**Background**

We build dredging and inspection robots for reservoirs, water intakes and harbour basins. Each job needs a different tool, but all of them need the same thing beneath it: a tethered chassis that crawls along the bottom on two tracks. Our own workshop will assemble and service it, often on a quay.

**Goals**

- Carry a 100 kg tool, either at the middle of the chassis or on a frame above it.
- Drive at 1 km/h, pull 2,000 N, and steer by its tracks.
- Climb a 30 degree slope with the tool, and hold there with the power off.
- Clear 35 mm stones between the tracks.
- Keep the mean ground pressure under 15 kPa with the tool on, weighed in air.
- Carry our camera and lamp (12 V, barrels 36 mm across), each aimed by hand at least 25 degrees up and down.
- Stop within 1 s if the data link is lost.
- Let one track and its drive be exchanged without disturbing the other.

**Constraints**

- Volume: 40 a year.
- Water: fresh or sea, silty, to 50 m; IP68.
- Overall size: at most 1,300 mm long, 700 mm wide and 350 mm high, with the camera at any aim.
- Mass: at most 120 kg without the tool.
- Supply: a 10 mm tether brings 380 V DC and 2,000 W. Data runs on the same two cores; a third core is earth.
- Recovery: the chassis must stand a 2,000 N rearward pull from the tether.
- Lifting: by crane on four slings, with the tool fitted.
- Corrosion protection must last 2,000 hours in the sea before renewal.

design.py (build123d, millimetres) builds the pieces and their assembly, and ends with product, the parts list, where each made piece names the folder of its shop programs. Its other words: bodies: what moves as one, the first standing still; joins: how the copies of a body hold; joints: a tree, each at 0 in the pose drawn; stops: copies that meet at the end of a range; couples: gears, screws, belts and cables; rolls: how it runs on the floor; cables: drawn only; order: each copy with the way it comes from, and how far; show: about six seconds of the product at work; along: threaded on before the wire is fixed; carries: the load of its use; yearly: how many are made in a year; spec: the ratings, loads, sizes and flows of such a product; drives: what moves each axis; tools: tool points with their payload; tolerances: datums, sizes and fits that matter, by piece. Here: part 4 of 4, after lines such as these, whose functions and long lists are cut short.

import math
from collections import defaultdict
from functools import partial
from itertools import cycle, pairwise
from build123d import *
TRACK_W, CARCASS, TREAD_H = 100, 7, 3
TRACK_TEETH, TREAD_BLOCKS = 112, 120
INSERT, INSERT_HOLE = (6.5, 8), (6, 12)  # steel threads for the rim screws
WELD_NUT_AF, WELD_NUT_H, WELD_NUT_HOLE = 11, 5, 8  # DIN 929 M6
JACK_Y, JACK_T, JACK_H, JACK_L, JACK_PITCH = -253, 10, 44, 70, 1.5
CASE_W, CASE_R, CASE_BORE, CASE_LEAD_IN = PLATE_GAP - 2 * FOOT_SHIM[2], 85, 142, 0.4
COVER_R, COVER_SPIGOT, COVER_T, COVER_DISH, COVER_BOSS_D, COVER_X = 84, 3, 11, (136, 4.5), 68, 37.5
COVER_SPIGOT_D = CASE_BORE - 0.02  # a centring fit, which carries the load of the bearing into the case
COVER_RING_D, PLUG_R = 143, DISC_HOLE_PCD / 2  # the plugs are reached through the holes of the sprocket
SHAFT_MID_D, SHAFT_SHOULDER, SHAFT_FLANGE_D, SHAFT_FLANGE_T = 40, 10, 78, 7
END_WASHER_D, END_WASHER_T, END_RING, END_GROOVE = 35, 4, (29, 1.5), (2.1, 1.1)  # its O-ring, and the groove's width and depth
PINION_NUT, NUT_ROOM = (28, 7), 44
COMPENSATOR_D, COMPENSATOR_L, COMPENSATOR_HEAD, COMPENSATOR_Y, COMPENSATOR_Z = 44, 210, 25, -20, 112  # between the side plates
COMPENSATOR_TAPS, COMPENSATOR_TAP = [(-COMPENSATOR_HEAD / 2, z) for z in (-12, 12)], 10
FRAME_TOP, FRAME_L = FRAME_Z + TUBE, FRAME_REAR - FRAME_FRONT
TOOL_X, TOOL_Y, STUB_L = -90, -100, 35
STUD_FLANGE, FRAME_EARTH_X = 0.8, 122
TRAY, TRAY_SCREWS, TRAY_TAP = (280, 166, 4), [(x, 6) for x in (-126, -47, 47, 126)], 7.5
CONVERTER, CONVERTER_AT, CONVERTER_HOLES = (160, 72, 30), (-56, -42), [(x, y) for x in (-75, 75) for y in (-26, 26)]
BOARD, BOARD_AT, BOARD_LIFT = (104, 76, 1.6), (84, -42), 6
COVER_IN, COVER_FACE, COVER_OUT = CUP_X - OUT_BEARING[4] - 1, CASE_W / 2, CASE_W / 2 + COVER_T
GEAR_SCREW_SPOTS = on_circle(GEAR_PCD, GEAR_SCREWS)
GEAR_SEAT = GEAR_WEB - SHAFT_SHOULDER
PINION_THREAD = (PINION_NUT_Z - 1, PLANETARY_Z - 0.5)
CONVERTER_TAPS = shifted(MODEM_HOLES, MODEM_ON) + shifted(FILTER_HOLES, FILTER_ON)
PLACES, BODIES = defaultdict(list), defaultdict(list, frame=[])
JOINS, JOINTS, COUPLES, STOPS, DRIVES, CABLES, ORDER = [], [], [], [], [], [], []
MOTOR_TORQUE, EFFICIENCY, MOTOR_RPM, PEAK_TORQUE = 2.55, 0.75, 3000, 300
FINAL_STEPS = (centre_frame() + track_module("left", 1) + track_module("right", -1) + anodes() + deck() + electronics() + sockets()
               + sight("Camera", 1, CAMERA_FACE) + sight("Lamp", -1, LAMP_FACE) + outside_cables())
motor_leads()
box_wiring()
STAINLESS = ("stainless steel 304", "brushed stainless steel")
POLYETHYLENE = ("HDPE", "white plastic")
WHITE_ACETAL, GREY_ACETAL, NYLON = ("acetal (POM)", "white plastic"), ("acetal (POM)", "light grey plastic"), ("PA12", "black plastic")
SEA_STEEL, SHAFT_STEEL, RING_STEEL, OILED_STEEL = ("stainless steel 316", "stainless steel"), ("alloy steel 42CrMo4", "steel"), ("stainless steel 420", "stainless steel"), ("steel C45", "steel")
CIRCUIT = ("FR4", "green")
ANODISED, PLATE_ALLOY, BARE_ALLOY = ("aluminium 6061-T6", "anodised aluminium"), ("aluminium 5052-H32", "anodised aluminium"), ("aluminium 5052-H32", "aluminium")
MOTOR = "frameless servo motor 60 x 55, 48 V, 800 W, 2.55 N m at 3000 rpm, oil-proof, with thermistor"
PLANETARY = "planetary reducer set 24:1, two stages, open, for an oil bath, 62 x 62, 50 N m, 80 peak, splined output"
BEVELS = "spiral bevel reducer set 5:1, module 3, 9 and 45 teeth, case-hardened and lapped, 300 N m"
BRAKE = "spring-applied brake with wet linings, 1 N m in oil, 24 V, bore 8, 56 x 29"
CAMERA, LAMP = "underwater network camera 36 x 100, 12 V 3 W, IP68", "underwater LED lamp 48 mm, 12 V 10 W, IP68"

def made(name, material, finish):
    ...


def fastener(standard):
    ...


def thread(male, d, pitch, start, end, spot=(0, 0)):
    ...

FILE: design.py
def unit(name, material, finish, grams, *threads):
    return {"bought": name, "material": material, "finish": finish, "grams": grams} | ({"threads": list(threads)} if threads else {})


MADE = {
    POLYETHYLENE: ["Sprocket disc", "Sprocket ring", "Wear strip"],
    WHITE_ACETAL: ["Idler"],
    STAINLESS: ["Idler axle", "Road axle", "Wheel channel", "Top channel", "Side plate", "Skirt", "Skirt spacer", "Mount bar", "Post flange", "Idler arm",
                "Arm end plate", "Jack block", "Gear case", "Bearing cover", "Reducer housing", "Motor housing", "Tail cap", "Side rail",
                "Front tube", "Rear tube", "Cross tube", "Post", "Tool post", "Tool stub", "Post cap", "Tether anchor", "Shelf", "Tilt bracket",
                "Socket plate", "Idler washer", "Arm guide", "Foot shim", "Clamp bar", "Tube bush", "Eye bush", "Rotor shaft", "Heel boss", "Pinion shim"],
    SEA_STEEL: ["Hub", "End washer"],
    GREY_ACETAL: ["Small road wheel", "Large road wheel"],
    NYLON: ["Valve cover", "Cradle", "Strap"],
    SHAFT_STEEL: ["Output shaft"],
    RING_STEEL: ["Setting ring"],
    OILED_STEEL: ["Rear shield"],
    PLATE_ALLOY: ["Deck"],
    BARE_ALLOY: ["Tray"],
    ANODISED: ["Electronics box", "Lid"],
    CIRCUIT: ["Controller board"],
}
BOUGHT = {
    "Track": {"bought": f"rubber track {TRACK_W} wide, {TRACK_TEETH} teeth, with guide horns, corded, endless", "material": "rubber", "finish": "black rubber", "grams": 3500},
    "Road wheel bush": unit("flanged plain bush 15 x 17 x 17, flange 23, plastic for use under water, 75 MPa", "PPS-GF40", "dark grey plastic", 1.8),
    "Idler bush": unit("flanged plain bush 15 x 17 x 9, flange 23, plastic for use under water, 75 MPa", "PPS-GF40", "dark grey plastic", 1.1),
    "Rotor bearing inner ring": {"bought": "BEARING 6001"},
    "Rotor bearing outer ring": {"bought": "BEARING 6001"},
    "Pinion bearing cup": unit("taper roller bearing 30203, 17 x 40 x 13.25", "bearing steel 100Cr6", "ground steel", 26),
    "Pinion bearing cone": unit("taper roller bearing 30203, 17 x 40 x 13.25", "bearing steel 100Cr6", "ground steel", 50),
    "Output bearing cup": unit("taper roller bearing 32006, 30 x 55 x 17", "bearing steel 100Cr6", "ground steel", 55),
    "Output bearing cone": unit("taper roller bearing 32006, 30 x 55 x 17", "bearing steel 100Cr6", "ground steel", 115),
    "Shaft seal": unit("rotary shaft seal 35 x 47 x 7, type AS, FKM, stainless spring, 0.5 bar", "rubber FKM", "black rubber", 12),
    "Cover O-ring": {"bought": f"ORING {COVER_RING_D}x2", "material": "rubber FKM"},
    "Spigot O-ring": {"bought": "ORING 36.5x2", "material": "rubber FKM"},
    "Cap O-ring": {"bought": "ORING 59x2", "material": "rubber FKM"},

    "End O-ring": {"bought": "ORING {}x{}".format(*END_RING), "material": "rubber FKM"},
    "Lid seal": unit("O-ring 290 x 3.5, NBR", "rubber NBR", "black rubber", 11),
    "Bevel wheel": unit(BEVELS, "case-hardening steel 16MnCr5", "blackened steel", 1140, *[thread(False, 6, 1, GEAR_SEAT, -SHAFT_SHOULDER, spot) for spot in GEAR_SCREW_SPOTS]),
    "Bevel pinion": unit(BEVELS, "case-hardening steel 16MnCr5", "blackened steel", 260, thread(True, 17, 1, *PINION_THREAD[::-1])),
    "Pinion nut": unit("self-locking slotted shaft nut M17x1, 28 x 7", "steel", "zinc steel", 20, thread(False, 17, 1, 0, PINION_NUT[1])),
    "Planetary ring": unit(PLANETARY, "steel", "blackened steel", 600),
    "Planetary carrier": unit(PLANETARY, "steel", "steel", 480),
    "Planetary sun": unit(PLANETARY, "steel", "steel", 18),
    "Stator": unit(MOTOR, "laminated silicon steel, copper", "copper", 740),
    "Rotor": unit(MOTOR, "steel ring with neodymium magnets", "nickel", 280),
    "Wave washer": unit("wave spring washer for bearing 6001, 27.6 x 23 x 0.3, 40 N", "spring steel", "bright steel", 0.4) | {"flexible": True},
    "Brake body": unit(BRAKE, "steel", "zinc steel", 305),
    "Brake disc": unit(BRAKE, "steel hub with linings", "black linings", 25),
    "Encoder board": unit("magnetic encoder board 2500 pulses, 5 V, oil-proof", "FR4", "green", 6),
    "Encoder magnet": {"bought": "MAGNET 6x3"},
    "Encoder spacer": unit("round spacer M3 x 8, bore 3.2, outside 6, aluminium", "aluminium", "aluminium", 0.5),
    "Compensator": unit("oil compensator 100 ml, spring-loaded diaphragm, 0.3 bar over the water, with level rod", "acetal (POM)", "black plastic", 380, thread(False, 10, 1, 0, -9),
                        *[{"male": False, "d": 6, "pitch": 1, "from": [s * COMPENSATOR_D / 2, y, z], "to": [s * (COMPENSATOR_D / 2 - COMPENSATOR_TAP), y, z]} for s in (-1, 1) for z, y in COMPENSATOR_TAPS]),
    "Filling valve": unit("oil filling valve with check ball and cap, for 6 mm tube, stainless", "stainless steel 316", "stainless steel", 75),
    "Hose fitting": unit("hose fitting M10 x 1 for 6 mm tube, stainless", "stainless steel 316", "stainless steel", 14, thread(True, 10, 1, 0, -6)),
    "Screw plug": unit("screw plug M10x1 with captive FKM seal, DIN 3852-E, stainless, hexagon socket 5", "stainless steel 316", "stainless steel", 8, thread(True, 10, 1, 0, -8)),
    "Bonded seal": unit("bonded seal M8, 8.7 x 14 x 1, stainless with FKM lip", "stainless steel 316", "stainless steel", 0.6),
    "Circlip": unit("bore circlip DIN 472 28 x 1.2, groove 29.4 x 1.3", "spring steel", "blackened steel", 1.8) | {"flexible": True},
    "Rotor key": unit("round-ended key 2 x 2 x 8 to DIN 6885", "steel C45", "steel", 0.2),
    "Dowel": unit("slotted spring pin ISO 8752 8 x 14, heavy duty", "spring steel", "blackened steel", 3),
    "Planetary dowel": unit("slotted spring pin ISO 8752 4 x 12, heavy duty", "spring steel", "blackened steel", 0.7),
    "Rim insert": unit("self-tapping threaded insert for plastics M4, 6.5 x 8, stainless", "stainless steel 316", "stainless steel", 1.1,
                       thread(True, INSERT[0], -0.75, INSERT[1], 0), thread(False, 4, 0.7, INSERT[1], 0)),
    "Hub sleeve": unit("flanged compression limiter for M5, 8 x 10, flange 11 x 1, stainless", "stainless steel 316", "stainless steel", 2.8),
    "Anode": unit("zinc anode 0.3 kg, 90 x 26 x 20, on a cast-in strap", "zinc", "zinc", 330),
    "Anode stud": unit("weld stud M6 x 16, ISO 13918 PT, stainless", "stainless steel 304", "stainless steel", 3.3, thread(True, 6, 1, 16, STUD_FLANGE)),
    "Earth stud": unit("weld stud M4 x 10 for earthing, with a contact flange 9 across, stainless", "stainless steel 304", "stainless steel", 1.3, thread(True, 4, 0.7, 10, STUD_FLANGE)),
    "Converter": unit("DC converter 380 V to 48 V, 2500 W, cold-plate", "aluminium", "aluminium", 950, *[thread(False, 3, 0.5, CONVERTER[2], CONVERTER[2] - 6, spot) for spot in CONVERTER_TAPS]),
    "Servo drive": unit("servo drive 48 V, 25 A, 60 A peak, with brake output, chopper and RS-485", "aluminium", "black paint", 260),
    "Contactor": unit("DC contactor 48 V 60 A, coil 12 V 3 W", "PBT", "black plastic", 90),
    "Fuse block": unit("fuse block with two fuses 30 A 58 V", "PBT", "black plastic", 35),
    "Main fuse": unit("covered fuse holder with fuse 10 A 500 V DC, 6.3 x 32", "PBT", "black plastic", 20),
    "Earth lug": unit("ring terminal 2.5 mm2, M4, bent 90 degrees", "copper, tinned", "tin", 1),
    "Toothed washer": unit("toothed lock washer DIN 6797 A 4.3, stainless", "stainless steel 304", "stainless steel", 0.1),
    "Earth screw": fastener("ISO4762 M4x8"),
    "Braking resistor": unit("braking resistor 2 x 10 ohm, 100 W, aluminium-clad", "aluminium", "gold", 60),
    "Modem": unit("power-line modem 12 V, coupler for lines to 500 V DC, with Ethernet switch and RS-485 port", "PC-ABS", "grey plastic", 40),
    "Line filter": unit("power-line isolating filter 500 V DC 10 A, a choke of 22 uH in each core", "PBT", "black plastic", 40),
    "Leak probe": unit("leak probe, two electrodes, 3.3 V", "PBT", "blue plastic", 3),
    "Standoff": unit("male-female hexagon standoff M3 x 6 + 4, brass", "brass", "brass", 1.2, thread(True, 3, 0.5, 0, -TRAY[2]), thread(False, 3, 0.5, BOARD_LIFT, 1)),
    "Gland M12": unit("cable gland M12 x 1.5, cable 3 to 6.5 mm, IP68 10 bar, with O-ring", "brass", "nickel", 16, thread(True, 12, 1.5, 0, -6)),
    "Gland M20": unit("cable gland M20 x 1.5, cable 7 to 13 mm, IP68 10 bar, with O-ring", "brass", "nickel", 45, thread(True, 20, 1.5, 0, -7)),
    "Cable connector": unit("in-line hybrid connector M23, 3 x 30 A and 10 signal poles, IP68 10 bar, keyed", "PA6", "#2a74c9 plastic", 90),
    "Tether connector": unit("in-line power connector M20, 3 poles with leading earth, 500 V 16 A, IP68 10 bar, keyed", "PA6", "#2a74c9 plastic", 70),
    "Cable tie": unit("nylon tie 3.6 wide, cut short", "PA6", "white plastic", 0.4),
    "Panel socket": unit("panel socket M12 with plug, IP68 10 bar, 4 poles, keyed", "PA6", "#2a74c9 plastic", 12, thread(True, 12, 1, 0, -8)),
    "Panel nut": unit("slotted ring or lock nut M12x1, knurled, 16 x 2.5", "brass", "nickel", 2, thread(False, 12, 1, 0, 2.5)),
    "Camera": unit(CAMERA, "stainless steel 316", "stainless steel", 330),
    "Camera glass": unit(CAMERA, "glass", "#30343a glass", 2),
    "Lamp": unit(LAMP, "stainless steel 316", "stainless steel", 260),
    "Lamp glass": unit(LAMP, "glass", "#c9d3e0 glass", 3),
    "Rim screw": fastener("ISO7380 M4x16"),
    "Hub screw": fastener("ISO7380 M5x16"),
    "End screw": fastener("ISO7380 M8x16"),
    "Axle bolt": fastener("ISO4017 M6x16"),
    "Jack screw": fastener("ISO4017 M10x70"),
    "Clamp screw": fastener("ISO4762 M6x16"),
    "Foot bolt": fastener("ISO4762 M8x70"),
    "Heel screw": fastener("ISO4017 M10x25"),
    "Compensator screw": fastener("ISO4762 M6x12"),
    "Strip screw": fastener("ISO10642 M6x25"),
    "Valve screw": fastener("ISO7380 M4x20"),
    "Short skirt screw": fastener("ISO4017 M6x12"),
    "Long skirt screw": fastener("ISO4017 M6x20"),
    "Mount screw": fastener("ISO4017 M8x16"),
    "Cover screw": fastener("ISO4762 M5x20"),
    "Wheel screw": fastener("ISO4762 M6x14"),
    "Tie screw": fastener("ISO4762 M6x120"),
    "Brake screw": fastener("ISO4762 M3x45"),
    "Cap screw": fastener("ISO7380 M4x8"),
    "Deck screw": fastener("ISO7380 M8x16"),
    "Eye bolt": unit("eye bolt DIN580 M8, 140 kg, stainless A4", "stainless steel 316", "stainless steel", 55, thread(True, 8, 1.25, 0, -13)),
    "Box bolt": fastener("ISO4762 M5x30"),
    "Lid screw": fastener("ISO4762 M4x14"),
    "Tray screw": fastener("ISO4762 M4x10"),
    "Module screw": fastener("ISO4762 M3x6"),
    "Post screw": fastener("ISO4762 M4x50"),
    "Bracket screw": fastener("ISO7380 M4x10"),
    "Strap screw": fastener("ISO4762 M4x25"),
    "Pivot screw": fastener("ISO4762 M5x35"),
    "Idler nut": fastener("ISO4032 M8"),
    "Jack nut": fastener("ISO4035 M10"),
    "Weld nut": unit("hexagon weld nut DIN929 M6, stainless", "stainless steel 304", "stainless steel", 3.2, thread(False, 6, 1, 0, WELD_NUT_H)),
    "Lock nut M4": fastener("ISO10511 M4"),
    "Lock nut M5": fastener("ISO7040 M5"),
    "Lock nut M6": fastener("ISO7040 M6"),
    "Lock nut M8": fastener("ISO7040 M8"),
    "Washer M6": fastener("ISO7089 M6"),
    "Washer M8": fastener("ISO7089 M8"),
    "Axle washer": unit("large washer ISO7093 M6, 18 x 1.6, stainless", "stainless steel 304", "dark grey steel", 2.8),
    "Clamp washer": unit("heavy washer DIN7349 M6, 17 x 3, stainless", "stainless steel 304", "stainless steel", 4.6),
}

PIECES = {name: made(name, *stock) for stock, names in MADE.items() for name in names} | BOUGHT
PIECES["Jack block"]["threads"] = [thread(False, 10, JACK_PITCH, 0, JACK_T)]

product = {
    "name": "Underwater tracked robot chassis",
    "yearly": 40,
    "pieces": PIECES,
    "bodies": dict(BODIES),
    # Screws without a lock nut are set with medium threadlocker, and the wet threads in the box with sealant.
    # Each drive holds 0.8 litre of light synthetic gear oil, ISO VG 22 with EP additives. It is pumped in at the valve, with the module tilted
    #   so that the open vent plug is the highest point, and then on until the compensator is two thirds full; the oil is left out
    "joins": JOINS,
    "joints": JOINTS,
    "stops": STOPS,
    "couples": COUPLES,
    "drives": DRIVES,
    "tolerances": {"Gear case": {"features": [{"at": [CASE_BORE / 2, 0, 0], "size": "JS7"}]},
                   "Bearing cover": {"features": [{"at": [COVER_SPIGOT_D / 2, 0, COVER_FACE - COVER_SPIGOT / 2], "size": "js6"}]}},
    "tools": [{"on": "Cross tube-3", "at": [0, TOOL_Y, FRAME_TOP], "payload_kg": 100}],
    "carries": [{"on": ["Post cap-1", "Post cap-2", "Post cap-3", "Post cap-4"], "newtons": 1000}],
    # 380 V DC, 7 A, comes down the tether and feeds the converter through a 10 A fuse and a line filter; the modem is coupled to the same two
    #   cores ahead of the filter's chokes. The third core is earth: it ends on a stud in the box, with a wire on to the lid's stud, and a strap
    #   runs from the box to a stud on the frame. The stop button and an insulation monitor at the surface drop the tether's contactor; the
    #   board drops the contactor in the box 0.5 s after the link is lost.
    # 48 V, 52 A, from the converter: through the contactor and a 30 A fuse to each servo drive, and through a 2 A fuse to the board.
    # Each servo drive (25 A, 60 A peak; the motor takes 19 A, 25 A at 300 N m) has its half of the braking resistor, and feeds phases,
    #   brake (48 V to lift, 24 V and 0.38 A to hold), encoder (5 V) and thermistor through one drive cable with an in-line connector.
    # 12 V, 1 A, four times from the board: one rail for modem, contactor coil and controller (0.6 A), and one each, switched and limited
    #   to 1.5 A, for the lines that go out into the water: lamp (0.8 A), camera (0.25 A) and spare socket (0.5 A).
    # 3.3 V, 0.05 A, from the board: its controller, tilt sensor, leak probe and the RS-485 line to drives and modem. The camera's video goes to the modem.
    "cables": CABLES,
    "order": ORDER + FINAL_STEPS,
    "show": [{"light": True, "seconds": 0.5},
             {"move": {"left sprocket": 360, "right sprocket": 360}, "seconds": 2.4, "steady": True},
             {"move": {"camera tilt": 25, "lamp tilt": 25}, "seconds": 1},
             {"move": {"left sprocket": 180, "right sprocket": 180}, "seconds": 1.2, "steady": True},
             {"move": {"camera tilt": -10, "lamp tilt": -10}, "seconds": 1}],
    "rolls": {"along": [0, -1, 0], "wheels": [["left sprocket", "Sprocket disc-2"], ["right sprocket", "Sprocket disc-4"]], "driven_by": "left sprocket"},
    "spec": {"size": [580, 1200, 300], "grams": 100000, "volts": 380, "watts": 2000, "ip": 68,
             "loads": [{"joint": "left sprocket", "newton_metres": PEAK_TORQUE}, {"on": "Tether anchor-1", "newtons": 2000, "way": [0, 1, 0]}]},
}
